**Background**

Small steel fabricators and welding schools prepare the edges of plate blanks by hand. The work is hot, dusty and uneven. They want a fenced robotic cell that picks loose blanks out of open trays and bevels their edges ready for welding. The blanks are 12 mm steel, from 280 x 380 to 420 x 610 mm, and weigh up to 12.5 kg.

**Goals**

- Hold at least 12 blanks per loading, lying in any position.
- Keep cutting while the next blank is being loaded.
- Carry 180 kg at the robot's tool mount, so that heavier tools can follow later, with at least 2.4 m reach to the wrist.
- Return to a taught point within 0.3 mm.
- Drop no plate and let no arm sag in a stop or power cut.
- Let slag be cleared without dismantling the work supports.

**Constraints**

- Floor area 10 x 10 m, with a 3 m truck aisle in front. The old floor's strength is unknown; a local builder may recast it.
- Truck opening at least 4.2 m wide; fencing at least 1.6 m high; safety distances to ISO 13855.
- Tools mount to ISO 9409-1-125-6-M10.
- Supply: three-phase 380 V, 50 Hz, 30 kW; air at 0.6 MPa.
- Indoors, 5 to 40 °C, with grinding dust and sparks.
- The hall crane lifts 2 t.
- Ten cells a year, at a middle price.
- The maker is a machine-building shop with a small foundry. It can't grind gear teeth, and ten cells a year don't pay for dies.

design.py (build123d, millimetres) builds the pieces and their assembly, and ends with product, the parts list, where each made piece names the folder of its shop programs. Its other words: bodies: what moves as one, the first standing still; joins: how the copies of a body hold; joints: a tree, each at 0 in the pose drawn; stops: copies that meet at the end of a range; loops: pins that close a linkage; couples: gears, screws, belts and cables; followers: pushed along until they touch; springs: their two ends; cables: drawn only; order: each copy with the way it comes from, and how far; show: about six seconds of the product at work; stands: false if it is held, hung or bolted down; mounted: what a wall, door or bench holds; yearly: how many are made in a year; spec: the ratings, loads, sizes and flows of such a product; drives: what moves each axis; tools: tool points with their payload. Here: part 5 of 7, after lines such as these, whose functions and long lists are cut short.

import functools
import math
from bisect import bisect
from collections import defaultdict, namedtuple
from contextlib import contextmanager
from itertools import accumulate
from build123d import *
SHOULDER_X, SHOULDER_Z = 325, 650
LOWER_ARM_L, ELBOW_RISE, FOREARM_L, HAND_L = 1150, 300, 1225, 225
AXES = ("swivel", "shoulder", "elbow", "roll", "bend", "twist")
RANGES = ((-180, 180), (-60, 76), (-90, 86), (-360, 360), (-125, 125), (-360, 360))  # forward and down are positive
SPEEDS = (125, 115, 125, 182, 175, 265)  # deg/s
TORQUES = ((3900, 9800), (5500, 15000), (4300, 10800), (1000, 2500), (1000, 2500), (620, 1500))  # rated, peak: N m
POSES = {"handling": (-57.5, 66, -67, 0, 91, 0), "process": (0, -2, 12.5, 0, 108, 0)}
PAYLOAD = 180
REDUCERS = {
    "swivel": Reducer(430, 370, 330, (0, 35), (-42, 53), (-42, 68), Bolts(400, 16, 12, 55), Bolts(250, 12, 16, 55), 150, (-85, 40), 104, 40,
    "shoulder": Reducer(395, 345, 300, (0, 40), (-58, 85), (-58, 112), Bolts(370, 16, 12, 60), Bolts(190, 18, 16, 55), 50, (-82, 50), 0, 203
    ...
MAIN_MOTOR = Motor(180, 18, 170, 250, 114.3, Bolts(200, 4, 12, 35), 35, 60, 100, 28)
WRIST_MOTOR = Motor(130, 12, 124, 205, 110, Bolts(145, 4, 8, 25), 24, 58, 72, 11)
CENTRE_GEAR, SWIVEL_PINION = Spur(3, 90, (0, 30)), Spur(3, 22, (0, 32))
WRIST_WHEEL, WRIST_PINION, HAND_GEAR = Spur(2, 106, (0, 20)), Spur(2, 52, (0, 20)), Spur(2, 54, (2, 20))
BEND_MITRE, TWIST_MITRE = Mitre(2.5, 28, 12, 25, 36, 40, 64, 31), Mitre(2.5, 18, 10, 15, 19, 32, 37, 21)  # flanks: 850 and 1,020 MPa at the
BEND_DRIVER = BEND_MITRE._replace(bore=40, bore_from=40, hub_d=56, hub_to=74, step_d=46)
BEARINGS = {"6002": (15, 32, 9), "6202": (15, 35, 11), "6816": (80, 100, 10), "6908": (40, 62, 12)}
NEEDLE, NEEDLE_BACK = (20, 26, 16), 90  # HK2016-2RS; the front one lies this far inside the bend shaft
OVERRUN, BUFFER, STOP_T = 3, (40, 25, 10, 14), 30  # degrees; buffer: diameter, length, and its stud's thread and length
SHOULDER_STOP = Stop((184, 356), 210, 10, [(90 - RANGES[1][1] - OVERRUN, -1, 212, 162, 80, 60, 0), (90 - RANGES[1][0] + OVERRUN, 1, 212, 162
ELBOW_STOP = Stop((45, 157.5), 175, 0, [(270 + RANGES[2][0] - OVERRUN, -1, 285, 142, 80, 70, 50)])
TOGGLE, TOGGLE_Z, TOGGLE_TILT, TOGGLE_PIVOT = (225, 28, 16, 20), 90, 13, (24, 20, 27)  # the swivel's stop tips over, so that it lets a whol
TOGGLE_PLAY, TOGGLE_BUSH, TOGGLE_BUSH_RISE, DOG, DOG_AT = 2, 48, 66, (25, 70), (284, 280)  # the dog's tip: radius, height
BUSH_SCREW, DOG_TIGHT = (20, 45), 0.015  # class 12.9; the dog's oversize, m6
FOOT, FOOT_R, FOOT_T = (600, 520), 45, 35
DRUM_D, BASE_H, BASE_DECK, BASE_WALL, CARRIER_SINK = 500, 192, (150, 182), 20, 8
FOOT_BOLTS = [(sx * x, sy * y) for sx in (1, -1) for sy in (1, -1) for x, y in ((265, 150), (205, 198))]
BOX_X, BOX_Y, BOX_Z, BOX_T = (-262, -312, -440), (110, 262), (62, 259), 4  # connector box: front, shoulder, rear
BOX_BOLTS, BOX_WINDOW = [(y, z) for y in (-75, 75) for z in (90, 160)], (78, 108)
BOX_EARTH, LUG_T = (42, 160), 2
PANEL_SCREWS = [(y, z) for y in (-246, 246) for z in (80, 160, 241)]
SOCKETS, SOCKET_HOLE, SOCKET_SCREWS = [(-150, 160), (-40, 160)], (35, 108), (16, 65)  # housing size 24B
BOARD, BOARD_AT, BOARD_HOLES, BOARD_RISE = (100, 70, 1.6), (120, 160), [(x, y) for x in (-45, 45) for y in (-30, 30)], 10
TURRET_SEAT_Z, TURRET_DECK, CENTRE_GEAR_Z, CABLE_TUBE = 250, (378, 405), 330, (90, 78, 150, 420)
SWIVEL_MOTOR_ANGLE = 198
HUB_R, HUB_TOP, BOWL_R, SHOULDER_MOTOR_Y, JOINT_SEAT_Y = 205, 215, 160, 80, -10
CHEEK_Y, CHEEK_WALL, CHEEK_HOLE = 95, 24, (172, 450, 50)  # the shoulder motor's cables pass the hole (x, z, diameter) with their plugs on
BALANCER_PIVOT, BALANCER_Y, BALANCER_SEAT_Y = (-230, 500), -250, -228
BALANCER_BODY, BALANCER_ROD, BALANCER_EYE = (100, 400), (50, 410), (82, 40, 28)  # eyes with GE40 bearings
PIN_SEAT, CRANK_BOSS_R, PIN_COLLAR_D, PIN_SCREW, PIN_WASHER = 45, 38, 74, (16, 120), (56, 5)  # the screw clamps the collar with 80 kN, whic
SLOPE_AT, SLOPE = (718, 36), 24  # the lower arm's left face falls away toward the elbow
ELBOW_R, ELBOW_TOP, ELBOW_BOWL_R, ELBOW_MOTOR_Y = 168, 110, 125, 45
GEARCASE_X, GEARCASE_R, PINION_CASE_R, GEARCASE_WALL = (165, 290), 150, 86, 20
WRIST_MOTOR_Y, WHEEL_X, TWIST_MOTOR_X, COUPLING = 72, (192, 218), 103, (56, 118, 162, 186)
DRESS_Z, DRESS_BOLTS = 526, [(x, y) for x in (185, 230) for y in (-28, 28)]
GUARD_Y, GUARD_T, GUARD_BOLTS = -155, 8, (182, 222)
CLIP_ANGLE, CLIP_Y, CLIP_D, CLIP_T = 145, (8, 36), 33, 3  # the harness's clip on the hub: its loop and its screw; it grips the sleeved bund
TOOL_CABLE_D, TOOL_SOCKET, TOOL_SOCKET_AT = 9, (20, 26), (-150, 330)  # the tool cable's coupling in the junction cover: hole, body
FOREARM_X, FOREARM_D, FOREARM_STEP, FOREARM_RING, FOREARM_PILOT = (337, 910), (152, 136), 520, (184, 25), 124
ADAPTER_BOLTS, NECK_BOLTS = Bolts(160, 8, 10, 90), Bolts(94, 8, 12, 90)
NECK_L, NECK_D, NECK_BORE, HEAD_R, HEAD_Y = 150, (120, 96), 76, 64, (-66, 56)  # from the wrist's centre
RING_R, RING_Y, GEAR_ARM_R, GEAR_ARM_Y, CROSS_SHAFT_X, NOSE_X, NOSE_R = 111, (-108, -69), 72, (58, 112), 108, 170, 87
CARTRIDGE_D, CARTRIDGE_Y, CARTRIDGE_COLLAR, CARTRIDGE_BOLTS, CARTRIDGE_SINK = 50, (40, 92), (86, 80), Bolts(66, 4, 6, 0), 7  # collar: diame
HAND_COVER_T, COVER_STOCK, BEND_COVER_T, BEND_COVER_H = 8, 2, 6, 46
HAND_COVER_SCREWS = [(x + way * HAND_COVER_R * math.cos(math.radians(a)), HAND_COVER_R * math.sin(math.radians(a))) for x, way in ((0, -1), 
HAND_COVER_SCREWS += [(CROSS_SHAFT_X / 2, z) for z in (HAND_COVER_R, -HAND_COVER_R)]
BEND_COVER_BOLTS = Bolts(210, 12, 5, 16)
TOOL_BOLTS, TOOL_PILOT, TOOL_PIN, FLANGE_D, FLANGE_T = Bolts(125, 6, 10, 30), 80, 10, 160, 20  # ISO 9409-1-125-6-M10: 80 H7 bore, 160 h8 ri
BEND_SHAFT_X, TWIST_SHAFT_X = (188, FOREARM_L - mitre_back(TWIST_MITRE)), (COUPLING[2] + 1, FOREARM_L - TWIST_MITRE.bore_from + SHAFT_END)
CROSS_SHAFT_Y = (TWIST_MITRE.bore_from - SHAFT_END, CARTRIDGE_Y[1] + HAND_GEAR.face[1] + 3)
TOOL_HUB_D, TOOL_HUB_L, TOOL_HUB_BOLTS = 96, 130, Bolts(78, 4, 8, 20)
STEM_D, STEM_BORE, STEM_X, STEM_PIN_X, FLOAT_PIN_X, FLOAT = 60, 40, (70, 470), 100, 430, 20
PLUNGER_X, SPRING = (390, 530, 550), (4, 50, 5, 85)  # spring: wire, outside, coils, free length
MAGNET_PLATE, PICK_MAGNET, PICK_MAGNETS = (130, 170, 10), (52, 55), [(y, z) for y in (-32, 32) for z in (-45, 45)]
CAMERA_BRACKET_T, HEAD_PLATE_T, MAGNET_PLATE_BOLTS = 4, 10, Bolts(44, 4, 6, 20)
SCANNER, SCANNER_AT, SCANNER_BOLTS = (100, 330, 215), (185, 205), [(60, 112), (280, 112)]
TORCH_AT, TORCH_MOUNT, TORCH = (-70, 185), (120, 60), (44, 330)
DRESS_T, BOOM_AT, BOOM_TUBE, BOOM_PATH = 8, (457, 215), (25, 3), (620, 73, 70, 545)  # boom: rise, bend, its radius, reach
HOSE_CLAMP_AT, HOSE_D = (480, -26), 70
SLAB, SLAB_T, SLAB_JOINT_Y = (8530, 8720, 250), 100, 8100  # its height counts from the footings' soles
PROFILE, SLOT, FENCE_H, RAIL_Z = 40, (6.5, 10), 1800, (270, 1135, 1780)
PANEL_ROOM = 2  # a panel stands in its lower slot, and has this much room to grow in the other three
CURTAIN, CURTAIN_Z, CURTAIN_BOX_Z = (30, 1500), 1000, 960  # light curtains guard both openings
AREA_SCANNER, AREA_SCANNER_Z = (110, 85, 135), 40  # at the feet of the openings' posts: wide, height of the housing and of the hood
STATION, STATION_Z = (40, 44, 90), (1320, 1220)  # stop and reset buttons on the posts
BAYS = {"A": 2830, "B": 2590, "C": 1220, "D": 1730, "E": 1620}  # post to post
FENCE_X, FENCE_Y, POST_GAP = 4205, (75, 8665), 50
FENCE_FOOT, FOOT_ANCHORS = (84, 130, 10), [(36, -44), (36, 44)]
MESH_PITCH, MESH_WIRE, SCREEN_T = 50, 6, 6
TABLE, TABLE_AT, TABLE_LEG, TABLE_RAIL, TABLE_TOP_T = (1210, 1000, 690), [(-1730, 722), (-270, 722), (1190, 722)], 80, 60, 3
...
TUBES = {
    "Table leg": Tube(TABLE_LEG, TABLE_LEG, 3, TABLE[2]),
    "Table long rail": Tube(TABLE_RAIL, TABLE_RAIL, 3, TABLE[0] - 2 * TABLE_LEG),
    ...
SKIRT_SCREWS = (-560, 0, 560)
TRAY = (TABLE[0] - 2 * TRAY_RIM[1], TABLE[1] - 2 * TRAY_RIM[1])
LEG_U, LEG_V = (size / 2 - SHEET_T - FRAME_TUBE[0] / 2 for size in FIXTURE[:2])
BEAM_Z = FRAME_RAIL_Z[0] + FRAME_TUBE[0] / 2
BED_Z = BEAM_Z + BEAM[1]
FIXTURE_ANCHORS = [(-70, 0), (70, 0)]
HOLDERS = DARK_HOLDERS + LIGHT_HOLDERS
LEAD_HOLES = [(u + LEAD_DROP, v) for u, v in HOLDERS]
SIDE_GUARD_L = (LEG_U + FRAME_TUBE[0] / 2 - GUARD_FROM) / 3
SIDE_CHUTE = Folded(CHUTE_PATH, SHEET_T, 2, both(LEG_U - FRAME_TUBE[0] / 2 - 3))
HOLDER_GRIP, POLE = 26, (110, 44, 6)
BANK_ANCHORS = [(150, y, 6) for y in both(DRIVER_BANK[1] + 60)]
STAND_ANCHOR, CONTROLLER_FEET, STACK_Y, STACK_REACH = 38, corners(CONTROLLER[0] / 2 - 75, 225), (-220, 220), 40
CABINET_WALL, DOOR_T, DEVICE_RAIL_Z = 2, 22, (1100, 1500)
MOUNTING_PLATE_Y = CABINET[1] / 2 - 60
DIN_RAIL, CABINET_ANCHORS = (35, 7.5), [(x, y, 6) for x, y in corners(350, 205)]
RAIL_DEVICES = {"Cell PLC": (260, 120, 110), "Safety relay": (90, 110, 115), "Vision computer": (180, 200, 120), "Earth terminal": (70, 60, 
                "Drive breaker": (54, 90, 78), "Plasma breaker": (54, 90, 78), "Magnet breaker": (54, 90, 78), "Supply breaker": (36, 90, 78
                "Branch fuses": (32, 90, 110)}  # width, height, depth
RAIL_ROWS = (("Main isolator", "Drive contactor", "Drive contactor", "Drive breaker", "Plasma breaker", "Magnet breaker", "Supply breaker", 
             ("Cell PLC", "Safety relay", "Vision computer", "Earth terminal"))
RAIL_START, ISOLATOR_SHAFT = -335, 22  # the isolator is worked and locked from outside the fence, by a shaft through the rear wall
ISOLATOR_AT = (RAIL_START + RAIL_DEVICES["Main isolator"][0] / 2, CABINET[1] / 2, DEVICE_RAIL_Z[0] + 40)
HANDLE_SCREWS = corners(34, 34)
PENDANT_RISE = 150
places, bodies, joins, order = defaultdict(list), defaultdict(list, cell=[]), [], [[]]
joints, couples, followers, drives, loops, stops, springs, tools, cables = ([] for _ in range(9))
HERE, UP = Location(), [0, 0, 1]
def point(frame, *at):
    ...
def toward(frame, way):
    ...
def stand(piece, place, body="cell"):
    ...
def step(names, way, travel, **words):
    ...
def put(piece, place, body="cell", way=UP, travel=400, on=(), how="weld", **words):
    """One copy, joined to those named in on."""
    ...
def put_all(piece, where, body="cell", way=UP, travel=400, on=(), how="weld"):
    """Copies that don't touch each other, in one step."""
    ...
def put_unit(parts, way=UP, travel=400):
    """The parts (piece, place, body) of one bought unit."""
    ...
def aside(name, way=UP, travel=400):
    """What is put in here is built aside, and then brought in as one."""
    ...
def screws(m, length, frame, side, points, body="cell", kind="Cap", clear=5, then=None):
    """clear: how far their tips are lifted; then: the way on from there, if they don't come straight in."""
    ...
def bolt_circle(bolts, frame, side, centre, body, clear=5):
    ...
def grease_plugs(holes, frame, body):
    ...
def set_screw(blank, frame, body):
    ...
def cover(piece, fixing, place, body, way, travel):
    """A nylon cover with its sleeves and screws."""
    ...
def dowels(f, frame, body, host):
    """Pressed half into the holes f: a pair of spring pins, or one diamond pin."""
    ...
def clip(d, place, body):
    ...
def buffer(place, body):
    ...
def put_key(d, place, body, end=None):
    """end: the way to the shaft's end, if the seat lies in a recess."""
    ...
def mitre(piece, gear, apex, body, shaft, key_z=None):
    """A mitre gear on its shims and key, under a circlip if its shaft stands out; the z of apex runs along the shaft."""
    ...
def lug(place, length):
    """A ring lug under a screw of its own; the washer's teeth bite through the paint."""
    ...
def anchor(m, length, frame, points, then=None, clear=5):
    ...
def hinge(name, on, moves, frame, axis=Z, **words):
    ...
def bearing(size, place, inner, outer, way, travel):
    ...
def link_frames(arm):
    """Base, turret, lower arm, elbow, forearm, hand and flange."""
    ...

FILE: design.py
def build_arm(arm):
    f0, f1, f2, f3, f4, f5, f6 = link_frames(arm)
    wrist = f4 * Pos(FOREARM_L, 0, 0)
    named = lambda word: f"{arm} {word}"
    turret, lower, elbow, forearm, hand, flange = links = [named(n) for n in ("turret", "lower arm", "elbow housing", "forearm", "hand", "flange")]
    for axis, on, moves, frame, about, limits, now in zip(AXES, ["cell", *links], links, (f1, f2, f3, f4, f5, f6), (Z, Y, Y, X, Y, X), RANGES, POSES[arm]):
        hinge(named(axis), on, moves, frame, about, range=[v - now for v in limits])  # the controller's safety board keeps the range; the stops of axes 1 to 3 lie just past it

    def reducer(axis, case_at, case_body, carrier_at, carrier_body, input_at, input_body, way, travel=250):
        name, r = axis.capitalize() + " reducer ", REDUCERS[axis]
        parts = put_unit([(name + "case", case_at, case_body), (name + "carrier", carrier_at, carrier_body), (name + "input", input_at, input_body), (name + "seal", case_at, case_body), (name + "O-ring", case_at, case_body),
                          *[(name + "bearing", case_at * Pos(0, 0, z), case_body) for z in main_bearing(r)[3]]], way, travel)
        return parts[:3]

    def gear_down(axis, on, body, frame, about, parts, sense):
        """The reducer's input turns with its joint."""
        hinge(body, on, body, frame, about)
        couples.append({"follows": body, "drive": named(axis), "ratio": sense * REDUCERS[axis].ratio, "between": [parts[2], parts[1]], "unit": True})

    def motor(axis, frame, rotor_at, body, **words):
        kind, k = "Main motor " if axis in AXES[:3] else "Wrist motor ", AXES.index(axis)
        parts = put_unit([(kind + "stator", frame, body), (kind + "rotor", rotor_at, named(axis + " rotor")), (kind + "brake", frame, body), (kind + "encoder", frame, body),
                          (kind + "bearing", frame, named("bend rotor balls") if axis == "bend" else body)], toward(frame, -Z), 120)
        drives.append({"joint": named(axis), "by": parts[:2], "rated": TORQUES[k][0], "peak": TORQUES[k][1], "speed": SPEEDS[k], "brake": True, **words})
        return parts[1]

    def motor_screws(size, frame, body, length=None):
        screws(size.bolts.m, length or size.bolts.length, frame, "-Z", circle_of("-Z", (0, 0, -size.flange_t), size.bolts), body)

    def case_screws(r, frame, body):
        side = "-Z" if r is BEND else "+Z"
        bolt_circle(r.case_bolts, frame, side, (0, 0, r.flange[side == "+Z"]), body, 40 if r is TWIST else 5)

    def stopped_case(piece, stop, r, frame, body):
        """A case's screws, some of which hold a stop plate; returns the plate's place."""
        bolts, plate_at, under = r.case_bolts, frame * Pos(0, 0, r.flange[1]), under_stop(stop, r)
        with aside(named(piece.lower()), toward(frame, Z), 120):
            put(piece, plate_at, body)
            for horn in stop.horns:
                buffer(plate_at * horn_at(*horn), body)
        screws(bolts.m, bolts.length + STOP_T - stop.sink, plate_at * Pos(0, 0, -stop.sink), "+Z", under, body)
        screws(bolts.m, bolts.length, plate_at, "+Z", [p for p in circle_of("+Z", (0, 0, 0), bolts) if p + Z * STOP_T not in under], body)
        return plate_at

    def carrier_screws(r, centre):
        ring_at = f2 * facing("-Y", centre)
        put("Bolt ring", ring_at, lower, toward(f2, -Y), 100)
        bolt_circle(r.carrier_bolts, ring_at, "+Z", (0, 0, BOLT_RING[2]), lower)

    pins = []

    def balancer_pin(frame, at, body, casting):
        place = frame * facing("-Y", (at[0], BALANCER_SEAT_Y + PIN_COLLAR[0], at[1]))
        pins.append((put("Balancer pin", place, body, toward(frame, -Y), PIN_SEAT + 5, [casting], "press"), place, body))

    def mesh(follows, drive, ratio, between):
        couples.append({"follows": follows, "drive": drive, "ratio": ratio, "between": between})

    def carried(balls, on, frame):
        """The wrist is a differential: a rotor turns with its own axis and with one that its shaft passes."""
        hinge(balls, on, balls, frame)
        return balls

    # ---- swivel
    seat = facing("-Z", (0, 0, TURRET_SEAT_Z))
    with aside(named("base and turret"), travel=100):
        turret_casting = put("Turret", f1, turret)
        balancer_pin(f1, BALANCER_PIVOT, turret, turret_casting)
        dog = put("Dowel {}x{}".format(*DOG), f1 * facing("+X", (-DOG_AT[0], 0, DOG_AT[1])), turret, toward(f1, -X), DOG[1], [turret_casting], "press")
        for holes in TURRET_PINS:
            dowels(holes, f1, turret, turret_casting)
        with aside(named("swivel gearing"), [0, 0, -1], 200):
            parts = reducer("swivel", f1 * seat, turret, f0 * seat, "cell", f1 * seat, named("centre gear"), UP)
            gear_at = f1 * Pos(0, 0, CENTRE_GEAR_Z)
            centre_gear = put("Centre gear", gear_at, named("centre gear"), travel=40)
            bolt_circle(CENTRE_GEAR_BOLTS, gear_at, "+Z", (0, 0, CENTRE_GEAR.face[1]), named("centre gear"))
            put("Tube seal", f0 * Pos(0, 0, BASE_DECK[1]), way=[0, 0, -1], travel=20, on=[parts[1]], how="press")
        case_screws(SWIVEL, f1 * seat, turret)
        with aside(named("base"), [0, 0, -1], 100):
            dowels(BASE_PINS, f0, "cell", put("Base", f0))
            grease_plugs(BASE_DRAIN, f0, "cell")
        bolt_circle(SWIVEL.carrier_bolts, f0, "-Z", (0, 0, BASE_DECK[0]), "cell")
    gear_down("swivel", turret, named("centre gear"), f1 * Pos(0, 0, TURRET_SEAT_Z), Z, parts, 1)
    for way in (1, -1):
        screws(20, 60, f0, "+Z", [(x, y, FOOT_T - 2) for x, y in FOOT_BOLTS if y * way > 0], then=Y * 300 * way)
    cable_tube = put("Cable tube", f1 * Pos(0, 0, CABLE_TUBE[2]), turret, travel=300, on=[turret_casting], how="press")
    put("Harness grip", f1 * Pos(0, 0, CABLE_TUBE[3]), turret, travel=30, on=[cable_tube], how="press")
    put("Cheek bush", f1 * facing("+Y", (CHEEK_HOLE[0], HUB_TOP, CHEEK_HOLE[1])), turret, toward(f1, Y), 40, [turret_casting], "press")
    grease_plugs(TURRET_PLUGS, f1, turret)
    motor_at, turn = f1 * Pos(SWIVEL_MOTOR_AT), Rot(0, 0, mesh_angle(CENTRE_GEAR, SWIVEL_PINION, SWIVEL_MOTOR_ANGLE))
    with aside(named("swivel motor"), travel=120):
        motor("swivel", motor_at * Rot(180, 0, -90), motor_at * turn * Rot(180, 0, 0), turret)
        pinion = put("Swivel pinion", motor_at * turn * Pos(0, 0, CENTRE_GEAR_Z - 1 - TURRET_DECK[1]), named("swivel rotor"), [0, 0, -1], 70)
        set_screw(SWIVEL_PINION_BLANK, places["Swivel pinion"][-1], named("swivel rotor"))
    motor_screws(MAIN_MOTOR, motor_at * Rot(180, 0, -90), turret)
    hinge(named("swivel rotor"), turret, named("swivel rotor"), motor_at)
    mesh(named("swivel rotor"), named("centre gear"), -CENTRE_GEAR.teeth / SWIVEL_PINION.teeth, [pinion, centre_gear])

    # ---- the swivel's stop: the turret's dog tips the toggle from one bush to the other
    pivot_at, front = f0 * facing("+X", (TOGGLE_X, 0, TOGGLE_Z)), toward(f0, X)
    bushes = put_all("Stop bush", [f0 * facing("+X", (TOGGLE_X, y, z)) for y, z in TOGGLE_BUSHES], way=front, travel=30)
    screws(*BUSH_SCREW, f0, "+X", [(TOGGLE_X + TOGGLE[3], y, z) for y, z in TOGGLE_BUSHES])
    toggle = put("Swivel toggle", pivot_at * Pos(0, 0, TOGGLE_PLAY / 2) * Rot(0, 0, -TOGGLE_TILT), named("toggle"), front, 60)
    put("Shoulder screw", pivot_at, way=front, travel=TOGGLE_PIVOT[2] + TOGGLE[3] + 5)
    hinge(named("swivel stop"), "cell", named("toggle"), pivot_at * Pos(0, 0, TOGGLE[3] / 2), range=[0, 2 * TOGGLE_TILT])
    stops.extend({"joint": named("swivel stop"), "at": at, "between": [toggle, bush]} for at, bush in zip((0, 2 * TOGGLE_TILT), bushes))
    followers.append({"joint": named("swivel stop"), "between": [toggle, dog], "pushed": True})

    # ---- connector box
    panel_at = f0 * Plane((BOX_X[2] - BOX_T, 0, 0), Y, X).location
    with aside(named("connector box"), toward(f0, -X), 60):
        wall = put("Box wall", f0)
        put("Box lid", f0 * Pos(0, 0, BOX_Z[1]), travel=20, on=[wall])
        put("Box lid", f0 * Pos(0, 0, BOX_Z[0] - BOX_T), way=[0, 0, -1], travel=20, on=[wall])
    screws(8, 16, f0, "-X", [(BOX_X[0] - BOX_T, y, z) for y, z in BOX_BOLTS])
    put("Harness grip", f0 * facing("-X", (BOX_X[0] - BOX_T, 0, BOX_WINDOW[1])), way=toward(f0, -X), travel=30, on=[wall], how="press")
    lug(f0 * facing("-X", (BOX_X[0] - BOX_T, *BOX_EARTH)), 20)
    with aside(named("connector panel"), toward(f0, -X), 80):
        panel = put("Connector panel", panel_at)
        put_all("Standoff", [panel_at * Pos(x, y) for x, y in STANDOFFS], way=toward(f0, -X), travel=20, on=[panel], how="press")
        put("Battery board", panel_at * Pos(*BOARD_AT, BOARD_RISE), way=toward(f0, X), travel=30)
        screws(3, 8, panel_at, "+Z", [(x, y, BOARD_RISE + BOARD[2]) for x, y in STANDOFFS])
        put_all("Base socket", [panel_at * Pos(x, y) * Rot(0, 180, 0) for x, y in SOCKETS], way=toward(f0, -X), travel=40)
        screws(4, 10, panel_at, "-Z", [(x, y, -5) for x, y in SOCKET_FIXINGS])
    screws(4, 10, panel_at, "-Z", [(y, z, 0) for y, z in PANEL_SCREWS], kind="Button")

    # ---- shoulder, with the gas balancer
    seat = facing("-Y", (0, JOINT_SEAT_Y, 0))
    on_turret, right = f1 * Pos(SHOULDER_X, 0, SHOULDER_Z), toward(f1, -Y)
    parts = reducer("shoulder", on_turret * seat, turret, f2 * seat, lower, on_turret * seat, named("shoulder rotor"), right, 330)
    clip(CLIP_D, stopped_case("Shoulder stop", SHOULDER_STOP, SHOULDER, on_turret * seat, turret) * SHOULDER_CLIP_AT, turret)
    motor_at = on_turret * facing("-Y", (0, SHOULDER_MOTOR_Y, 0))
    motor("shoulder", motor_at * Rot(0, 0, 180), motor_at, turret)  # its keyed shaft slides into the reducer's input
    motor_screws(MAIN_MOTOR, motor_at, turret)
    gear_down("shoulder", turret, named("shoulder rotor"), on_turret, Y, parts, 1)
    with aside(named("lower arm and pin"), right, 300):
        lower_casting = put("Lower arm", f2, lower)
        balancer_pin(f2, CRANK_AT, lower, lower_casting)
        for holes in LOWER_ARM_PINS:
            dowels(holes, f2, lower, lower_casting)
        put("Nut clip", f2 * ARM_CLIP_AT, lower, path=[[reach * v for v in toward(f2, way)] for reach, way in ((40, Y), (SLOPE_AT[0] - ARM_CLIP_X, X), (200, Y))])
        screws(6, 45, f2, "-Y", ARM_CLIP_HOLES[0].at, lower)
    carrier_screws(SHOULDER, (0, LOWER_BOLT_Y, 0))
    cover("Arm cover", ARM_COVER_FIXING, f2 * SLOPE_PLANE.location, lower, toward(f2, SLOPE_PLANE.z_dir), 30)
    pivot, crank = Pos(BALANCER_PIVOT[0], BALANCER_Y, BALANCER_PIVOT[1]), f2 * Pos(CRANK_AT[0], BALANCER_Y, CRANK_AT[1])
    span = (f1.inverse() * crank).position - pivot.position
    tilt = Rot(0, -math.degrees(math.atan2(span.Z, span.X)), 0)
    cylinder_at, rod_at = f1 * pivot * tilt, f1 * pivot * tilt * Pos(span.length, 0, 0)
    put_unit([("Balancer cylinder", cylinder_at, named("balancer")), ("Balancer rod", rod_at, named("balancer rod"))], right, 100)
    for pin, place, body in pins:  # the balancer goes on empty, and is charged in place
        put("Circlip 40", place * Pos(0, 0, PIN_GROOVE), body, right, 15, [pin], "snap")
        put("Pin washer", place * Pos(0, 0, PIN_L), body, right, 15)
        screws(*PIN_SCREW, place, "+Z", [(0, 0, PIN_L + PIN_WASHER[1])], body)
    behind_lug = f1 * facing("+Y", (BALANCER_PIVOT[0], LUG_Y, BALANCER_PIVOT[1]))
    put("Pin washer", behind_lug, turret, toward(f1, Y), 35)
    put("Pin nut", behind_lug * Pos(0, 0, PIN_WASHER[1]), turret, toward(f1, Y), 30)
    hinge(named("balancer swing"), turret, named("balancer"), cylinder_at, Y)
    joints.append({"name": named("balancer stroke"), "type": "slide", "on": named("balancer"), "moves": named("balancer rod"), "at": point(cylinder_at, BALANCER_BODY[1], 0, 0), "axis": toward(cylinder_at, X)})
    loops.append({"between": [named("balancer rod"), lower], "at": point(rod_at, 0, 0, 0), "axis": toward(f1, Y)})

    # ---- elbow
    with aside(named("elbow gearing"), toward(f1, Y), 300):
        elbow_casting = put("Elbow housing", f3, elbow)
        for holes in ELBOW_PINS:
            dowels(holes, f3, elbow, elbow_casting)
        buffer(f3 * ELBOW_BUFFER_AT, elbow)
        parts = reducer("elbow", f3 * seat, elbow, f2 * Pos(LOWER_ARM_L, 0, 0) * seat, lower, f3 * seat, named("elbow rotor"), right)
        stopped_case("Elbow stop", ELBOW_STOP, ELBOW, f3 * seat, elbow)
    carrier_screws(ELBOW, (LOWER_ARM_L, UPPER_BOLT_Y, 0))
    grease_plugs(ELBOW_PLUGS, f3, elbow)
    clip(CLIP_D, f3 * CLIP_AT, elbow)
    motor_at = f3 * facing("-Y", (0, ELBOW_MOTOR_Y, 0))
    motor("elbow", motor_at * Rot(0, 0, 180), motor_at, elbow)
    motor_screws(MAIN_MOTOR, motor_at, elbow)
    gear_down("elbow", elbow, named("elbow rotor"), f3, Y, parts, -1)

    # ---- forearm and wrist; the keys of its gears carry the torque, and retaining compound takes up their play
    along = lambda x, frame=f4: frame * facing("+X", (x, 0, 0))
    on_elbow, ahead, back, side_in = f3 * Pos(0, 0, ELBOW_RISE), toward(f4, X), toward(f4, -X), toward(f4, -Y)
    bend_shaft, twist_shaft, keys_right = named("bend shaft"), named("twist rotor"), Rot(0, 0, 90)
    adapter_at, shaft_at, inner_at = along(ADAPTER_X), along(BEND_SHAFT_X[0]), along(TWIST_SHAFT_X[0]) * keys_right
    with aside(named("forearm and wrist"), ahead, 200):
        forearm_casting = put("Forearm", f4, forearm)
        for holes in FOREARM_PINS:
            dowels(holes, f4, forearm, forearm_casting)
        with aside(named("roll gearing"), back, 40):
            roll = reducer("roll", along(GEARCASE_X[1], on_elbow), elbow, along(GEARCASE_X[1]), forearm, along(GEARCASE_X[1], on_elbow), named("roll wheel"), back)
            put("Shaft seal", along(FOREARM_X[0] + 5) * Rot(180, 0, 0), forearm, ahead, 20, [roll[1]], "press")
        bolt_circle(ROLL.carrier_bolts, along(GEARCASE_X[1]), "-Z", (0, 0, carrier_grip("roll")), forearm)
        roll_wheel = put("Roll wheel", along(WHEEL_X[1], on_elbow), named("roll wheel"), back, 40, [roll[2]], "glue")
        with aside(named("wrist"), ahead, 800):
            head = put("Wrist head", wrist, forearm)
            dowels(HEAD_PINS[0], wrist, forearm, head)
            with aside(named("wrist shafts"), back, NECK_L):
                adapter = put("Wrist adapter", adapter_at, forearm)
                put("Shaft seal", adapter_at * Pos(0, 0, ADAPTER_FLOOR), forearm, back, ADAPTER_FLOOR + 20, [adapter], "press")
                with aside(named("bend drive"), ahead, BEND_SHAFT_L + 10):
                    tube_shaft = put("Bend shaft", shaft_at, bend_shaft)
                    for z, way, travel in ((0, back, 20), (FRONT_NEEDLE, ahead, BEND_SHAFT_L - FRONT_NEEDLE + 5)):
                        at = shaft_at * Pos(0, 0, z)
                        joins.append([put_unit([("Needle bearing cup", at, bend_shaft), ("Needle bearing rollers", at, named("twist shaft needles"))], way, travel)[0], tube_shaft, "press"])
                    rings = bearing("6908", adapter_at * Pos(0, 0, ADAPTER_SHOULDER), bend_shaft, forearm, ahead, 60)
                    joins.extend([[rings[0], tube_shaft, "press"], [rings[1], adapter, "press"]])
                put("Snap ring 62", adapter_at * Pos(0, 0, ADAPTER_GROOVE), forearm, ahead, 50, [adapter], "snap")
                bend_mitre = mitre("Bend driving gear", BEND_DRIVER, wrist * facing("-X", (0, 0, 0)), bend_shaft, tube_shaft, FOREARM_L - BEND_SHAFT_X[0] - KEY_SEATS["bend"][1][1])
                with aside(named("twist drive"), ahead, TWIST_SHAFT_L):
                    inner_shaft = put("Twist shaft", inner_at, twist_shaft)
                    rings = bearing("6002", inner_at * Pos(0, 0, TWIST_SHOULDER), twist_shaft, bend_shaft, ahead, 45)
                    joins.extend([[rings[0], inner_shaft, "press"], [rings[1], tube_shaft, "press"]])
                    twist_mitre = mitre("Twist mitre gear", TWIST_MITRE, wrist * facing("-X", (0, 0, 0)) * keys_right.inverse(), twist_shaft, inner_shaft)
            put("Neck ring", adapter_at * Pos(0, 0, ADAPTER_FLOOR - NECK_RING[2]), forearm, back, 900)
            bolt_circle(NECK_BOLTS, adapter_at, "-Z", (0, 0, ADAPTER_FLOOR - NECK_RING[2]), forearm)
            grease_plugs(HEAD_PLUG, wrist, forearm)
        bolt_circle(ADAPTER_BOLTS, adapter_at, "+Z", (0, 0, ADAPTER_HOLES[0].at[0].Z - ADAPTER_HOLES[0].depth), forearm, 320)
        for place in (f4 * FOREARM_CLIP_AT, adapter_at * ADAPTER_CLIP_AT):
            clip(TOOL_CABLE_D, place, forearm)
        rings = bearing("6908", along(WHEEL_X[1]), bend_shaft, named("roll wheel"), back, 70)
        joins.append([rings[0], tube_shaft, "press"])
        put_key(BEND_DRIVER.bore, shaft_at * Pos(0, 0, KEY_SEATS["bend"][0][1]), bend_shaft)
        bend_wheel = put("Bend wheel", along(WHEEL_X[0]), bend_shaft, back, 60, [tube_shaft], "glue")
        put("Circlip 40", shaft_at * Pos(0, 0, GROOVES["bend"][1][0]), bend_shaft, back, 30, [tube_shaft], "snap")
        put_key(NEEDLE[0], inner_at * Pos(0, 0, KEY_SEATS["twist"][0][1]), twist_shaft)
        coupling = put("Coupling", along(0) * keys_right, twist_shaft, back, 30, [inner_shaft], "clamp")
    case_screws(ROLL, along(GEARCASE_X[1], on_elbow), elbow)
    gear_down("roll", elbow, named("roll wheel"), along(GEARCASE_X[1], on_elbow), Z, roll, 1)
    for axis, line, wheel, wheel_body, flip, words in (("roll", WRIST_MOTOR_ANGLE, roll_wheel, named("roll wheel"), Pos(0, 0, WHEEL_X[1] + WRIST_PINION.face[1] - GEARCASE_X[0]) * Rot(180, 0, 0), {}),
                                                       ("bend", -WRIST_MOTOR_ANGLE, bend_wheel, bend_shaft, Pos(0, 0, WHEEL_X[0] - GEARCASE_X[0]), {"with": named("roll")})):
        motor_at, turn = f3 * facing("+X", WRIST_MOTORS_AT[axis]), Rot(0, 0, mesh_angle(WRIST_WHEEL, WRIST_PINION, line))
        with aside(named(axis + " motor"), back, 120):
            motor(axis, motor_at, motor_at * turn, elbow, **words)
            pinion = put("Wrist pinion", motor_at * turn * flip, named(axis + " rotor"), ahead, 50)
            set_screw(WRIST_PINION_BLANK, motor_at * turn * flip, named(axis + " rotor"))
        motor_screws(WRIST_MOTOR, motor_at, elbow)
        hinge(named(axis + " rotor"), carried(named("bend rotor balls"), elbow, motor_at) if words else elbow, named(axis + " rotor"), motor_at)
        for follows, drive in [(named(axis + " rotor"), wheel_body)] + [(named("bend rotor balls"), named("roll"))] * bool(words):
            mesh(follows, drive, -WRIST_WHEEL.teeth / WRIST_PINION.teeth, [pinion, wheel])
    spacer_at = on_elbow * facing("-X", (GEARCASE_X[0], 0, 0))
    put("Motor spacer", spacer_at, elbow, back, 260)
    motor_at = along(TWIST_MOTOR_X, on_elbow)
    joins.append([motor("twist", motor_at * keys_right, motor_at * keys_right, elbow, **{"with": named("bend")}), coupling, "clamp"])  # it turns with the roll too
    motor_screws(WRIST_MOTOR, motor_at, elbow, WRIST_MOTOR.bolts.length + 65)
    grease_plugs(SPACER_PLUG, spacer_at, elbow)
    hinge(bend_shaft, forearm, bend_shaft, along(ADAPTER_X + ADAPTER_GROOVE))
    hinge(twist_shaft, carried(named("twist shaft needles"), forearm, motor_at), twist_shaft, motor_at)

    # ---- hand
    left = toward(f5, Y)
    with aside(named("hand and pins"), toward(f5, X), 200):
        hand_casting = put("Hand", f5, hand)
        for holes in HAND_PINS:
            dowels(holes, f5, hand, hand_casting)
    dowels(HEAD_PINS[1], wrist, forearm, head)
    first_turn = 180 / TWIST_MITRE.teeth
    second_turn = mesh_angle(HAND_GEAR, HAND_GEAR, 0) - first_turn + POSES[arm][4]
    cross_gears = []
    for word, piece, frame, turn, housing, screw_l in (("first cross shaft", "Head cartridge", wrist, first_turn, forearm, 40), ("second cross shaft", "Cartridge", f5 * Pos(CROSS_SHAFT_X, 0, 0), second_turn, hand, 16)):
        body, across, inward = named(word), lambda y, frame=frame, turn=turn: frame * facing("+Y", (0, y, 0)) * Rot(0, 0, turn), toward(f5, -Y)
        with aside(body + " cartridge", left, 110):
            shaft = put("Cross shaft", across(CROSS_SHAFT_Y[0]), body)
            near = bearing("6202", across(CARTRIDGE_Y[0]), body, housing, inward, 45)
            sleeve = put(piece, frame * facing("+Y", (0, CARTRIDGE_Y[0], 0)), housing, left, 80)
            far = bearing("6202", across(CARTRIDGE_Y[1] - BEARINGS["6202"][2]), body, housing, left, 45)
            joins.extend([rings[0], shaft, "press"] for rings in (near, far))
            if housing == forearm:
                joins.append([bearing("6816", wrist * facing("+Y", (0, CARTRIDGE_COLLAR[1] - BEARINGS["6816"][2], 0)), forearm, hand, inward, 80)[0], sleeve, "press"])
            cross_mitre = mitre("Twist mitre gear", TWIST_MITRE, across(0), body, shaft)
        screws(CARTRIDGE_BOLTS.m, screw_l, frame, "+Y", circle_of("+Y", (0, CARTRIDGE_Y[1] - CARTRIDGE_SINK, 0), CARTRIDGE_BOLTS), housing)
        put_key(TWIST_MITRE.bore, across(CROSS_SHAFT_Y[0] + KEY_SEATS["cross"][1][1]), body)
        cross_gears.append((cross_mitre, put("Hand gear", across(CARTRIDGE_Y[1]), body, left, 30, [shaft], "glue")))
        put("Circlip 15", across(CROSS_SHAFT_Y[0] + GROOVES["cross"][1][1]), body, left, 10, [shaft], "snap")
        hinge(body, hand, body, across(sum(CARTRIDGE_Y) / 2))
    put("Gear cover", f5 * facing("+Y", (0, GEAR_ARM_Y[1], 0)), hand, left, 30)
    screws(5, 16, f5, "+Y", [(x, GEAR_ARM_Y[1] + HAND_COVER_T, z) for x, z in HAND_COVER_SCREWS], hand)
    grease_plugs(HAND_PLUG, f5, hand)
    seat = facing("+Y", (0, RING_Y[0], 0))
    with aside(named("bend gearing"), toward(f5, -Y), 110):
        half_tooth = 180 / BEND_MITRE.teeth
        bend = reducer("bend", f5 * seat, hand, wrist * seat, forearm, wrist * seat * Rot(0, 0, half_tooth), named("bend input"), left)
        bend_driven = mitre("Bend mitre gear", BEND_MITRE, wrist * facing("-Y", (0, 0, 0)) * Rot(0, 0, -half_tooth), named("bend input"), bend[2])
    bolt_circle(BEND.carrier_bolts, wrist * seat, "-Z", (0, 0, carrier_grip("bend")), forearm)
    case_screws(BEND, f5 * seat, hand)
    put("Bend cover", f5 * facing("-Y", (0, RING_Y[0], 0)), hand, toward(f5, -Y), 60)
    bolt_circle(BEND_COVER_BOLTS, f5, "-Y", (0, RING_Y[0] - BEND_COVER_T, 0), hand)
    gear_down("bend", hand, named("bend input"), wrist * seat, Z, bend, -1)
    mesh(bend_shaft, named("bend input"), 1 / BEND.ratio - 1, [bend_mitre, bend_driven])
    last_turn = Rot(0, 0, first_turn - 90 - second_turn)
    with aside(named("twist gearing"), toward(f5, X), 110):
        twist = reducer("twist", along(NOSE_X, f5), hand, along(NOSE_X - HAND_L, f6), flange, along(NOSE_X, f5) * last_turn, named("twist input"), left)
        twist_driven = mitre("Twist mitre gear", TWIST_MITRE, along(CROSS_SHAFT_X, f5) * last_turn, named("twist input"), twist[2])
        dowels(carrier_pins("twist"), along(NOSE_X - HAND_L, f6), flange, twist[1])
    case_screws(TWIST, along(NOSE_X, f5), hand)
    tool_flange = put("Tool flange", along(-FLANGE_T, f6), flange, toward(f6, X), 30)
    screws(8, TWIST.carrier_bolts.length, f6, "+X", circle_of("+X", (-FLANGE_HOLES[0].depth, 0, 0), TWIST.carrier_bolts), flange, clear=25, then=Y * 300)
    gear_down("twist", hand, named("twist input"), along(NOSE_X, f5), Z, twist, 1)
    mesh(named("second cross shaft"), named("twist input"), -1, [cross_gears[1][0], twist_driven])
    mesh(named("first cross shaft"), named("second cross shaft"), -1, [cross_gears[0][1], cross_gears[1][1]])
    for follows, drive in ((twist_shaft, named("first cross shaft")), (named("twist shaft needles"), named("bend"))):
        mesh(follows, drive, 1, [twist_mitre, cross_gears[0][0]])
    tools.append({"on": tool_flange, "at": point(f6, 0, 0, 0), "payload_kg": PAYLOAD})

    # ---- guards behind the elbow, and the tool's hub
    put("Motor guard", f3 * facing("-Y", (0, GUARD_Y, 0)), elbow, right, 30)
    screws(8, 20, f3, "-Y", [(x, GUARD_Y - GUARD_T, WRIST_MOTOR_Z) for x in GUARD_BOLTS], elbow)
    junction = cover("Junction cover", JUNCTION_FIXING, f3, elbow, toward(f3, -X), 200)
    put("Tool socket", f3 * facing("-Y", (TOOL_SOCKET_AT[0], JUNCTION_Y, TOOL_SOCKET_AT[1])), elbow, right, 30, [junction], "press")
    put("Diamond pin 10x24", f6 * facing("+X", (-12, 0, TOOL_PIN_AT)), flange, toward(f6, X), 30, [tool_flange], "press")
    hub = put("Tool hub", along(-HUB_SPIGOT, f6), flange, toward(f6, X), 30)
    bolt_circle(TOOL_BOLTS, f6, "+X", (HUB_FLANGE_T, 0, 0), flange)
    return hub


def build_pick_tool(hub):
    tool, flange, floating = link_frames("handling")[6], "handling flange", "magnet head"
    along, down = lambda x: tool * facing("+X", (x, 0, 0)), toward(tool, X)
    bracket_at = tool * Plane((0, 0, 0), Z, Y).location
    stem = put("Stem", along(STEM_X[0]), flange, down, 80)
    put("Dowel 8x90", tool * facing("+Z", (STEM_PIN_X, 0, -45)), flange, toward(tool, Z), 200, [hub], "press")
    with aside("camera bracket", down, STEM_X[1]):
        put("Camera bracket", bracket_at, flange)
        put("Camera", tool, flange, down, 20)
        screws(6, 14, tool, "-X", on_tool(TOOL_HUB_L, CAMERA_BOLTS), flange)
        put("Magnet driver", tool, flange, toward(tool, -X), 130)
        screws(6, 14, tool, "+X", on_tool(TOOL_HUB_L + CAMERA_BRACKET_T, DRIVER_BOLTS), flange)
    bolt_circle(TOOL_HUB_BOLTS, tool, "+X", (TOOL_HUB_L + CAMERA_BRACKET_T, 0, 0), flange, STEM_L)
    spring = put("Float spring", along(STEM_X[1]), flange, down, 20)
    with aside("magnet head", down, 160):
        plunger = put("Plunger", along(PLUNGER_X[0]), floating)
        put("Magnet plate", tool, floating, down, 20)
        bolt_circle(MAGNET_PLATE_BOLTS, tool, "+X", (PLUNGER_X[2] + MAGNET_PLATE[2], 0, 0), floating)
        put_all("Pick magnet", [tool * facing("+X", p) for p in on_tool(PLUNGER_X[2] + MAGNET_PLATE[2], PICK_MAGNETS)], floating, down, 20)
        screws(8, 20, tool, "-X", on_tool(PLUNGER_X[2], PICK_MAGNETS), floating)
    pin = put("Dowel 8x60", tool * facing("+Z", (FLOAT_PIN_X, 0, -STEM_D / 2)), floating, toward(tool, Z), 70, [plunger], "press")
    joints.append({"name": "pick float", "type": "slide", "on": flange, "moves": floating, "at": point(tool, FLOAT_PIN_X, 0, 0), "axis": toward(tool, -X), "range": [0, FLOAT]})
    stops.extend({"joint": "pick float", "at": at, "between": [pin, stem]} for at in (0, FLOAT))
    springs.append({"copy": spring, "from": [flange, point(tool, STEM_X[1], 0, 0)], "to": [floating, point(tool, PLUNGER_X[1], 0, 0)]})


def build_process_head():
    frames, flange, elbow = link_frames("process"), "process flange", "process elbow housing"
    tool, down = frames[6], toward(frames[6], X)
    with aside("process head", down, 120):
        put("Head plate", tool, flange)
        put_unit([("Scanner", tool, flange), ("Scanner cap", tool, flange)], down, 20)
        screws(8, 20, tool, "-X", on_tool(TOOL_HUB_L, SCANNER_BOLTS), flange)
        put_unit([("Torch mount", tool, flange), ("Torch", tool, flange)], toward(tool, -X), TORCH[1] + 10)
        bolt_circle(TORCH_BOLTS, tool, "+X", (HEAD_PLATE_X, *TORCH_AT), flange)
    screws(8, 25, tool, "+X", circle_of("+X", (HEAD_PLATE_X, 0, 0), TOOL_HUB_BOLTS), flange)
    plate_at, up = frames[3] * Pos(0, 0, DRESS_Z), toward(frames[3], Z)
    boom_at = plate_at * Pos(*BOOM_AT, DRESS_T)
    with aside("boom", up, 40):
        plate = put("Dress plate", plate_at, elbow)
        boom = put("Boom", boom_at, elbow, up, 20, [plate])
    screws(8, 20, plate_at, "+Z", [(x, y, DRESS_T) for x, y in DRESS_BOLTS], elbow)
    reel_at = boom_at * Pos(boom_line() @ 1) * Rot(0, BOOM_PATH[1] - 90, 0) * Pos(-35, 0, 0)
    put("Spring reel", reel_at, elbow, toward(reel_at, X), 70, [boom], "clamp")
    put("Tube plug", reel_at * Pos(35, 0, 0), elbow, toward(reel_at, X), 20, [boom], "press")
    put("Hose clamp", plate_at * Pos(*HOSE_CLAMP_AT, DRESS_T), elbow, up, 20)
    screws(8, 16, plate_at, "+Z", [(x, y, DRESS_T + 8) for x, y in CLAMP_BOLTS], elbow)
    return reel_at


upright = Rot(0, -90, 0)  # stands a tube on its end


def tube_frame(frame, legs, leg_piece, leg_z, rails):
    """Welds rails (piece, start, heading, the legs it joins) between legs that stand at the points given."""
    names = [stand(leg_piece, frame * Pos(x, y, leg_z) * upright) for x, y in legs]
    step(names, UP, 60)
    return names, [put(piece, frame * Pos(*start) * Rot(0, 0, heading), travel=900, on=[names[k] for k in ends]) for piece, start, heading, ends in rails]


def ring_of_rails(x, y, leg, z, x_rail, y_rail, inset=0):
    """Four rails between the legs at corners(x, y)."""
    return [(x_rail, (leg / 2 - x, y + inset, z), 0, (0, 2)), (x_rail, (x - leg / 2, -y - inset, z), 180, (1, 3)),
            (y_rail, (x + inset, y - leg / 2, z), -90, (0, 1)), (y_rail, (-x - inset, leg / 2 - y, z), 90, (2, 3))]


def build_table(k, at):
    frame = Pos(*at, SLAB[2])
    x, y = ((size - TABLE_LEG) / 2 for size in TABLE[:2])
    with aside(f"table {k}", travel=60):
        legs, rails = tube_frame(frame, corners(x, y), "Table leg", 0, ring_of_rails(x, y, TABLE_LEG, TABLE[2] - TABLE_RAIL / 2, "Table long rail", "Table short rail", 5))
        top = put("Table top", frame * Pos(0, 0, TABLE[2]), travel=20, on=rails)
    joins.extend([leg, "Slab-1", "rests"] for leg in legs)
    z = TABLE[2] + TABLE_TOP_T
    deck_z, rows = z + RUNNER[1] + TRAY_BLOCK[1], [way * (TRAY[1] - RUNNER[0]) / 2 for way in (-1, 0, 1)]
    with aside(f"tray {k}", travel=40):
        deck = put("Tray deck", frame * Pos(0, 0, deck_z))
        for row in rows:
            blocks = put_all("Tray block", [frame * Pos(way * (TRAY[0] - RUNNER[0]) / 2, row, z + RUNNER[1]) * upright for way in (-1, 0, 1)], way=[0, 0, -1], travel=140, on=[deck])
            joins.append([put("Tray runner", frame * Pos(-TRAY[0] / 2, row, z + RUNNER[1] / 2), way=[0, 0, -1], travel=20, on=blocks), top, "rests"])
        for piece, turn, size in (("Tray short rim", 90, TRAY[0]), ("Tray short rim", 270, TRAY[0]), ("Tray long rim", 0, TRAY[1]), ("Tray long rim", 180, TRAY[1])):
            rim_at = frame * Rot(0, 0, turn) * Pos(0, -size / 2, deck_z + TRAY_RIM[0] / 2) * Plane.XZ.location
            put(piece, rim_at, way=toward(rim_at, Z), travel=20, on=[deck])
    for piece, spots in (("Plain blank", RECT_BLANKS), ("Bracket blank", BRACKET_BLANKS)):
        put_all(piece, [frame * Pos(*spot, deck_z + TRAY_DECK_T) for spot in spots], travel=160, on=[deck], how="rests")


def build_fixture(k, frame, outward):
    leg, top = FRAME_TUBE[0], FIXTURE[2]
    legs = corners(LEG_U, LEG_V) + [(0, LEG_V), (0, -LEG_V)]
    rails = [rail for z in FRAME_RAIL_Z for rail in (
        ("Fixture long rail", (leg / 2, LEG_V, z), 0, (0, 4)), ("Fixture long rail", (leg / 2 - LEG_U, LEG_V, z), 0, (2, 4)),
        ("Fixture long rail", (LEG_U - leg / 2, -LEG_V, z), 180, (1, 5)), ("Fixture long rail", (-leg / 2, -LEG_V, z), 180, (3, 5)),
        *ring_of_rails(LEG_U, LEG_V, leg, z, "", "Fixture end rail")[2:])]
    with aside(f"fixture {k}", travel=60):
        posts, lower = tube_frame(frame, legs, "Fixture leg", FIXTURE_FOOT[2], rails[:6])
        for post, (u, v) in zip(posts, legs):
            put("Fixture foot", frame * Pos(u, v), way=[0, 0, -1], travel=20, on=[post])
        put("Lead duct", frame * Pos(*LEAD_DUCT_AT), way=[0, 0, -1], travel=240, on=[lower[4]])
        half = TUBES["Fixture beam"].length / 2
        beams = [put("Fixture beam", frame * Pos(u, -half, BEAM_Z + BEAM[1] / 2) * Rot(0, 0, 90), travel=320, on=lower[u < 0:4:2]) for u in BEAMS_AT]
        bed_plate = put("Fixture bed", frame * Pos(0, 0, BED_Z), travel=220, on=beams)
        tray_at = frame * Pos(leg / 2 + 8 + DEBRIS_TRAY[0] / 2 - LEG_U, 0, BEAM_Z)
        with aside(f"debris tray {k}", travel=320):
            tray = put("Debris tray", tray_at * Plane.XZ.location, on=lower[1:4:2], how="rests")
            put_all("Brush block", [tray_at * Pos(-BRUSH_BLOCK[3] / 2, BRUSH_V + v, SHEET_T + BRUSH_BLOCK[1] / 2) for v in both(BRUSH_FRAME + BRUSH_BLOCK[0] + 4)], travel=80, on=[tray])
            holder, brush = put_unit([(piece, tray_at * Pos(0, BRUSH_V, SHEET_T)) for piece in ("Brush frame", "Brush")], travel=100)
            joins.extend([[holder, tray, "rests"], [brush, holder, "rests"]])
        upper = [put(piece, frame * Pos(*start) * Rot(0, 0, heading), travel=80, on=[posts[n] for n in ends]) for piece, start, heading, ends in rails[6:]]
        edge = lambda u, v, turn: frame * Pos(u, v, top) * Rot(0, 0, turn) * Plane.XZ.location
        for n, (u, v) in enumerate([(1, 1), (-1, 1), (1, -1), (-1, -1)]):
            put("Far chute" if u > 0 else "Side chute", edge(u * (SIDE_CHUTE.span[1] + 1), v * LEG_V, 90 * v), travel=240, on=[upper[n]])
            for third in (1.5, 2.5) if u > 0 else (0.5,):
                put("Side guard", edge(GUARD_FROM + third * SIDE_GUARD_L, v * LEG_V, 90 * v), travel=20, on=[upper[n]])
        for n, u in ((4, 1), (5, -1)):
            put("End chute", edge(u * LEG_U, 0, 90 - 90 * u), travel=240, on=[upper[n]])
        put("End guard", edge(LEG_U, 0, 0), travel=140, on=[upper[4]])
    for way in (1, -1):
        anchor(12, 80, frame, [(u + x, v + y, FIXTURE_FOOT[2]) for u, v in legs if v * way > 0 for x, y in FIXTURE_ANCHORS], Y * 90 * way)
    bed = frame * Pos(0, 0, BED_Z + BED_T)
    put("Datum post", bed * Pos(*DATUM_AT), travel=20)
    screws(12, 30, bed, "-Z", [(*DATUM_AT, -BED_T)], kind="Hex")
    for (u, v), turn in zip(BED_LUGS, (90, 0)):
        lug(bed * facing("-Z", (u, v, -BED_T)) * Rot(0, 0, turn), 14)
    put_all("Lead grommet", [bed * Pos(u, v) for u, v in LEAD_HOLES], travel=20, on=[bed_plate], how="press")
    put_all("Holder riser", [bed * Pos(u - RISER[0] / 2, v, RISER[2] / 2) for u, v in HOLDERS], travel=340)
    put_all("Holder shim", [bed * Pos(u, v, RISER[2]) for u, v in HOLDERS], travel=200)
    seat_z = RISER[2] + HOLDER_SHIM
    for spots, parts in ((LIGHT_HOLDERS, ("Plain holder", "Plain contact")), (DARK_HOLDERS, ("Shoe holder", "Pole shoe", "Shoe contact"))):
        put_unit([(piece, bed * Pos(u, v, seat_z)) for u, v in spots for piece in parts], travel=200)
    screws(10, BED_T - 1 + seat_z + HOLDER_GRIP, bed, "+Z", [(u + way * HOLDER_SCREWS, v, seat_z + HOLDER_GRIP) for u, v in HOLDERS for way in (1, -1)])
    for turn, reach, skirts in ((0, FIXTURE[1], {1: "Far skirt", -1: "Side skirt"}), (180, FIXTURE[1], {1: "Side skirt", -1: "Far skirt"}), (90, FIXTURE[0], {0: "End skirt"})):
        wall = frame * Rot(0, 0, turn) * Pos(0, SHEET_T - reach / 2) * Plane.XZ.location
        step([stand(piece, wall * Pos(0, 0, SHEET_T) * Rot(0, 180, 0) if way < 0 else wall) for way, piece in skirts.items()], toward(wall, Z), BANK_GAP + 10 if 0 in skirts else 20)
        screws(6, 12, wall, "+Z", [(way * LEG_U / 2 + u, z, SHEET_T) for way in skirts for u in SKIRT_SCREWS for z in FRAME_RAIL_Z], kind="Button")
    for piece, (u0, u1) in PANS_U.items():
        with aside(f"{piece.lower()} {k}", toward(frame, Y * outward), FIXTURE[1]):
            pan = put(piece, frame * Pos((u0 + u1) / 2, 0) * Rot(0, 0, 90) * Plane.XZ.location, on=["Slab-1"], how="rests")
            for u, way in ((u0 + SHEET_T, -1), (u1 - SHEET_T, 1)):
                put("Pan side", frame * Pos(u, 0, PAN[1] / 2) * Plane((0, 0, 0), Y, X * way).location, way=toward(frame, X * way), travel=20, on=[pan])
    bank_at = frame * Pos(FIXTURE[0] / 2 + BANK_GAP, 0)
    put("Driver bank", bank_at, travel=60)
    anchor(10, 70, bank_at, BANK_ANCHORS)


def build_bay(k, bay, start, heading, feet=(0, 180)):
    """feet: which way the foot of its first and of its last post points."""
    frame, length = Pos(*start, SLAB[2]) * Rot(0, 0, heading), BAYS[bay]
    along, panel = toward(frame, X), lambda low, high: frame * Pos(length / 2, SCREEN_T / 2, (low + high - PANEL_ROOM) / 2) * Plane.XZ.location
    soles = [frame * Pos(x, 0) * Rot(0, 0, turn) for x, turn in zip((0, length), feet)]
    with aside(f"fence bay {k}", travel=60):
        post = put("Fence post", frame * Pos(0, 0, FENCE_FOOT[2]))
        rails = put_all(f"Fence rail {bay}", [frame * facing("+X", (PROFILE / 2, 0, z)) for z in RAIL_Z], way=along, travel=20)
        screws(POST_SCREW, 60, frame, "-X", [(-PROFILE / 2, 0, z) for z in RAIL_Z], kind="Button")
        put(f"Fence mesh {bay}", panel(*RAIL_Z[:2]), way=along, travel=length, on=rails[:1], how="rests")
        put(f"Fence screen {bay}", panel(*RAIL_Z[1:]), way=along, travel=length, on=rails[1:2], how="rests")
        last = put("Fence post", frame * Pos(length, 0, FENCE_FOOT[2]), way=along, travel=20)
        screws(POST_SCREW, 60, frame, "+X", [(length + PROFILE / 2, 0, z) for z in RAIL_Z], kind="Button")
        put_all("Fence foot", soles, way=[0, 0, -1], travel=20)
        screws(FOOT_SCREW, 40, HERE, "-Z", [sole.position for sole in soles], kind="Sunk")
    anchor(10, 70, HERE, [point(sole, x, y, FENCE_FOOT[2]) for sole in soles for x, y in FOOT_ANCHORS])
    return (post, frame), (last, frame * Pos(length, 0))

def build_fence():
    (front, rear), x = FENCE_Y, FENCE_X
    run = lambda start, bays: list(zip(bays, accumulate([start, *[BAYS[b] + POST_GAP for b in bays]])))
    left, right, back = run(front, "ABC"), run(front, "AAA"), run(-x, "BEC")
    bays = [("A", (-x, front), 90, (90, 180)), *[(b, (-x, y), 90) for b, y in left[1:]], ("D", (-x, rear - POST_GAP - BAYS["D"]), 90),
            ("A", (x, front), 90, (-90, 180)), ("A", (x, right[1][1]), 90), ("A", (x, right[2][1]), 90, (0, -90)),
            ("E", (POST_GAP - x, front), 0), ("E", (x - POST_GAP - BAYS["E"], front), 0), ("C", (x - POST_GAP - BAYS["C"], rear), 0),
            ("B", (-x, rear), 0, (90, 180)), *[(b, (at, rear), 0) for b, at in back[1:]]]
    posts = [build_bay(k + 1, *bay) for k, bay in enumerate(bays)]
    for piece, turn, (post, at) in (("Curtain emitter", 0, posts[7][1]), ("Curtain receiver", 180, posts[8][0]), ("Curtain emitter", 0, posts[-1][1])):
        put(piece, at * Pos(0, 0, CURTAIN_Z) * Rot(0, turn, 0), way=[0, 1, 0], travel=30, on=[post], how="clamp")
    on_cabinet = Pos(CABINET_AT[0] - (CABINET[0] + CURTAIN[0]) / 2, rear, SLAB[2] + CURTAIN_Z) * Rot(0, 180, 0)
    put("Curtain receiver", on_cabinet, path=[[-20, 0, 0], [0, -700, 0]])
    screws(5, 40, on_cabinet, "+X", CURTAIN_SCREWS, kind="Button")
    post, at = posts[-1][1]
    put("Curtain box", at * Pos(0, 0, CURTAIN_BOX_Z), way=[0, -1, 0], travel=30, on=[post], how="clamp")

    def in_slot(parts, post_at, turn, z):
        post, at = post_at[0], post_at[1] * Pos(0, 0, z) * Rot(0, 0, turn)
        joins.append([put_unit([(piece, at * Pos(x, 0)) for piece, x in parts], toward(at, X), 600)[0], post, "clamp"])

    front_left, front_right, inside = posts[7][1], posts[8][0], posts[6][0]
    for post_at, turn in ((front_left, 0), (front_right, 180), (posts[-1][1], -90)):
        in_slot([("Area scanner", 0)], post_at, turn, AREA_SCANNER_Z)
    for post_at, turn in ((front_left, -90), (front_right, -90), (inside, 90)):
        in_slot([("Stop station", 0), ("Station button", PROFILE / 2 + STATION[1])], post_at, turn, STATION_Z[0])
    for post_at, turn in ((front_right, -90), (inside, 90)):
        in_slot([("Reset button", 0)], post_at, turn, STATION_Z[1])


def build_controls():
    frame = Pos(*STAND_AT, SLAB[2])
    x, y = ((size - STAND_TUBE) / 2 for size in STAND[:2])
    ring = lambda z: ring_of_rails(x, y, STAND_TUBE, z - STAND_TUBE / 2, "Stand short rail", "Stand long rail")
    soles = [frame * Pos(u, v) * Rot(0, 0, turn) for (u, v), turn in zip(corners(x, y), (0, -90, 90, 180))]
    with aside("controller stand", travel=40):
        legs, rails = tube_frame(frame, corners(x, y), "Stand leg", STAND_FOOT[1], ring(SHELF_Z) + ring(STAND[2]))
        for leg, sole in zip(legs, soles):
            put("Stand foot", sole, way=[0, 0, -1], travel=20, on=[leg])
        shelf = put("Stand shelf", frame * Pos(0, 0, SHELF_Z), way=[1, 0, 0], travel=600, on=rails[2:4])
        put("Stand top", frame * Pos(0, 0, STAND[2]), travel=20, on=rails[4:])
    anchor(10, 70, HERE, [point(sole, STAND_ANCHOR, STAND_ANCHOR, STAND_FOOT[1]) for sole in soles])
    put("Transformer", frame * Pos(0, 0, SHELF_Z + STAND_SHEET_T), way=[1, 0, 0], travel=450, on=[shelf], how="rests")
    lower_at = frame * Pos(CONTROLLER_X, 0, STAND[2] + STAND_SHEET_T)
    put("Controller", lower_at, travel=40)
    screws(10, 20, lower_at, "-Z", [(u, v, -STAND_SHEET_T) for u, v in CONTROLLER_FEET])
    put("Controller", lower_at * Pos(0, 0, CONTROLLER[2]), travel=40)
    put_all("Stack plate", [lower_at * facing("-X", (-CONTROLLER[0] / 2, v, CONTROLLER[2])) for v in STACK_Y], way=[-1, 0, 0], travel=20)
    screws(8, 16, lower_at, "-X", [(-CONTROLLER[0] / 2 - STAND_SHEET_T, v, CONTROLLER[2] + z) for v in STACK_Y for z in (STACK_REACH, -STACK_REACH)])
    frame = Pos(*CABINET_AT, SLAB[2])
    cabinet = put("Cabinet", frame, travel=40)
    anchor(12, 80, frame, CABINET_ANCHORS, Y * -700, 160)
    for row, z in zip(RAIL_ROWS, DEVICE_RAIL_Z):
        lefts = accumulate([RAIL_START, *[RAIL_DEVICES[piece][0] + 15 for piece in row]])
        for piece, left in zip(row, lefts):
            put(piece, frame * Pos(left + RAIL_DEVICES[piece][0] / 2, MOUNTING_PLATE_Y, z), way=[0, -1, 0], travel=600, on=[cabinet], how="clamp")  # by its own spring clip
    handle_at = frame * facing("+Y", ISOLATOR_AT)
    put("Isolator handle", handle_at, way=[0, 1, 0], travel=80)
    screws(5, 16, handle_at, "+Z", [(u, v, 8) for u, v in HANDLE_SCREWS], kind="Button")
    front = DOOR_T - CABINET[1] / 2
    put_unit([*[("Cabinet door", frame * Pos(way * CABINET[0] / 4, front)) for way in (1, -1)], ("Door lock", frame * Pos(12, front - DOOR_T, 1120))], [0, -1, 0], 40)
    arm_at = frame * Pos(*PENDANT_AT, CABINET[2])
    panel_at = arm_at * Rot(0, 0, PENDANT_TURN) * Pos(PENDANT_REACH, 0, PENDANT_RISE - PENDANT_DROP) * Rot(0, 0, -PENDANT_TURN + 90)
    put_unit([("Support arm", arm_at), ("Operator panel", panel_at), ("Alarm lamp", panel_at * Pos(0, 130)), ("Stop button", panel_at * Pos(75, 190, -120))], travel=40)
    screws(8, 20, arm_at, "+Z", [(u, v, 10) for u, v in corners(55, 55)])
    source = put_unit([(piece, Pos(*SOURCE_AT, SLAB[2])) for piece in ("Plasma source", "Source frame")], travel=40)
    joins.append([source[0], "Slab-1", "rests"])


bonds = {}  # where an earth lead leaves a duct's lug
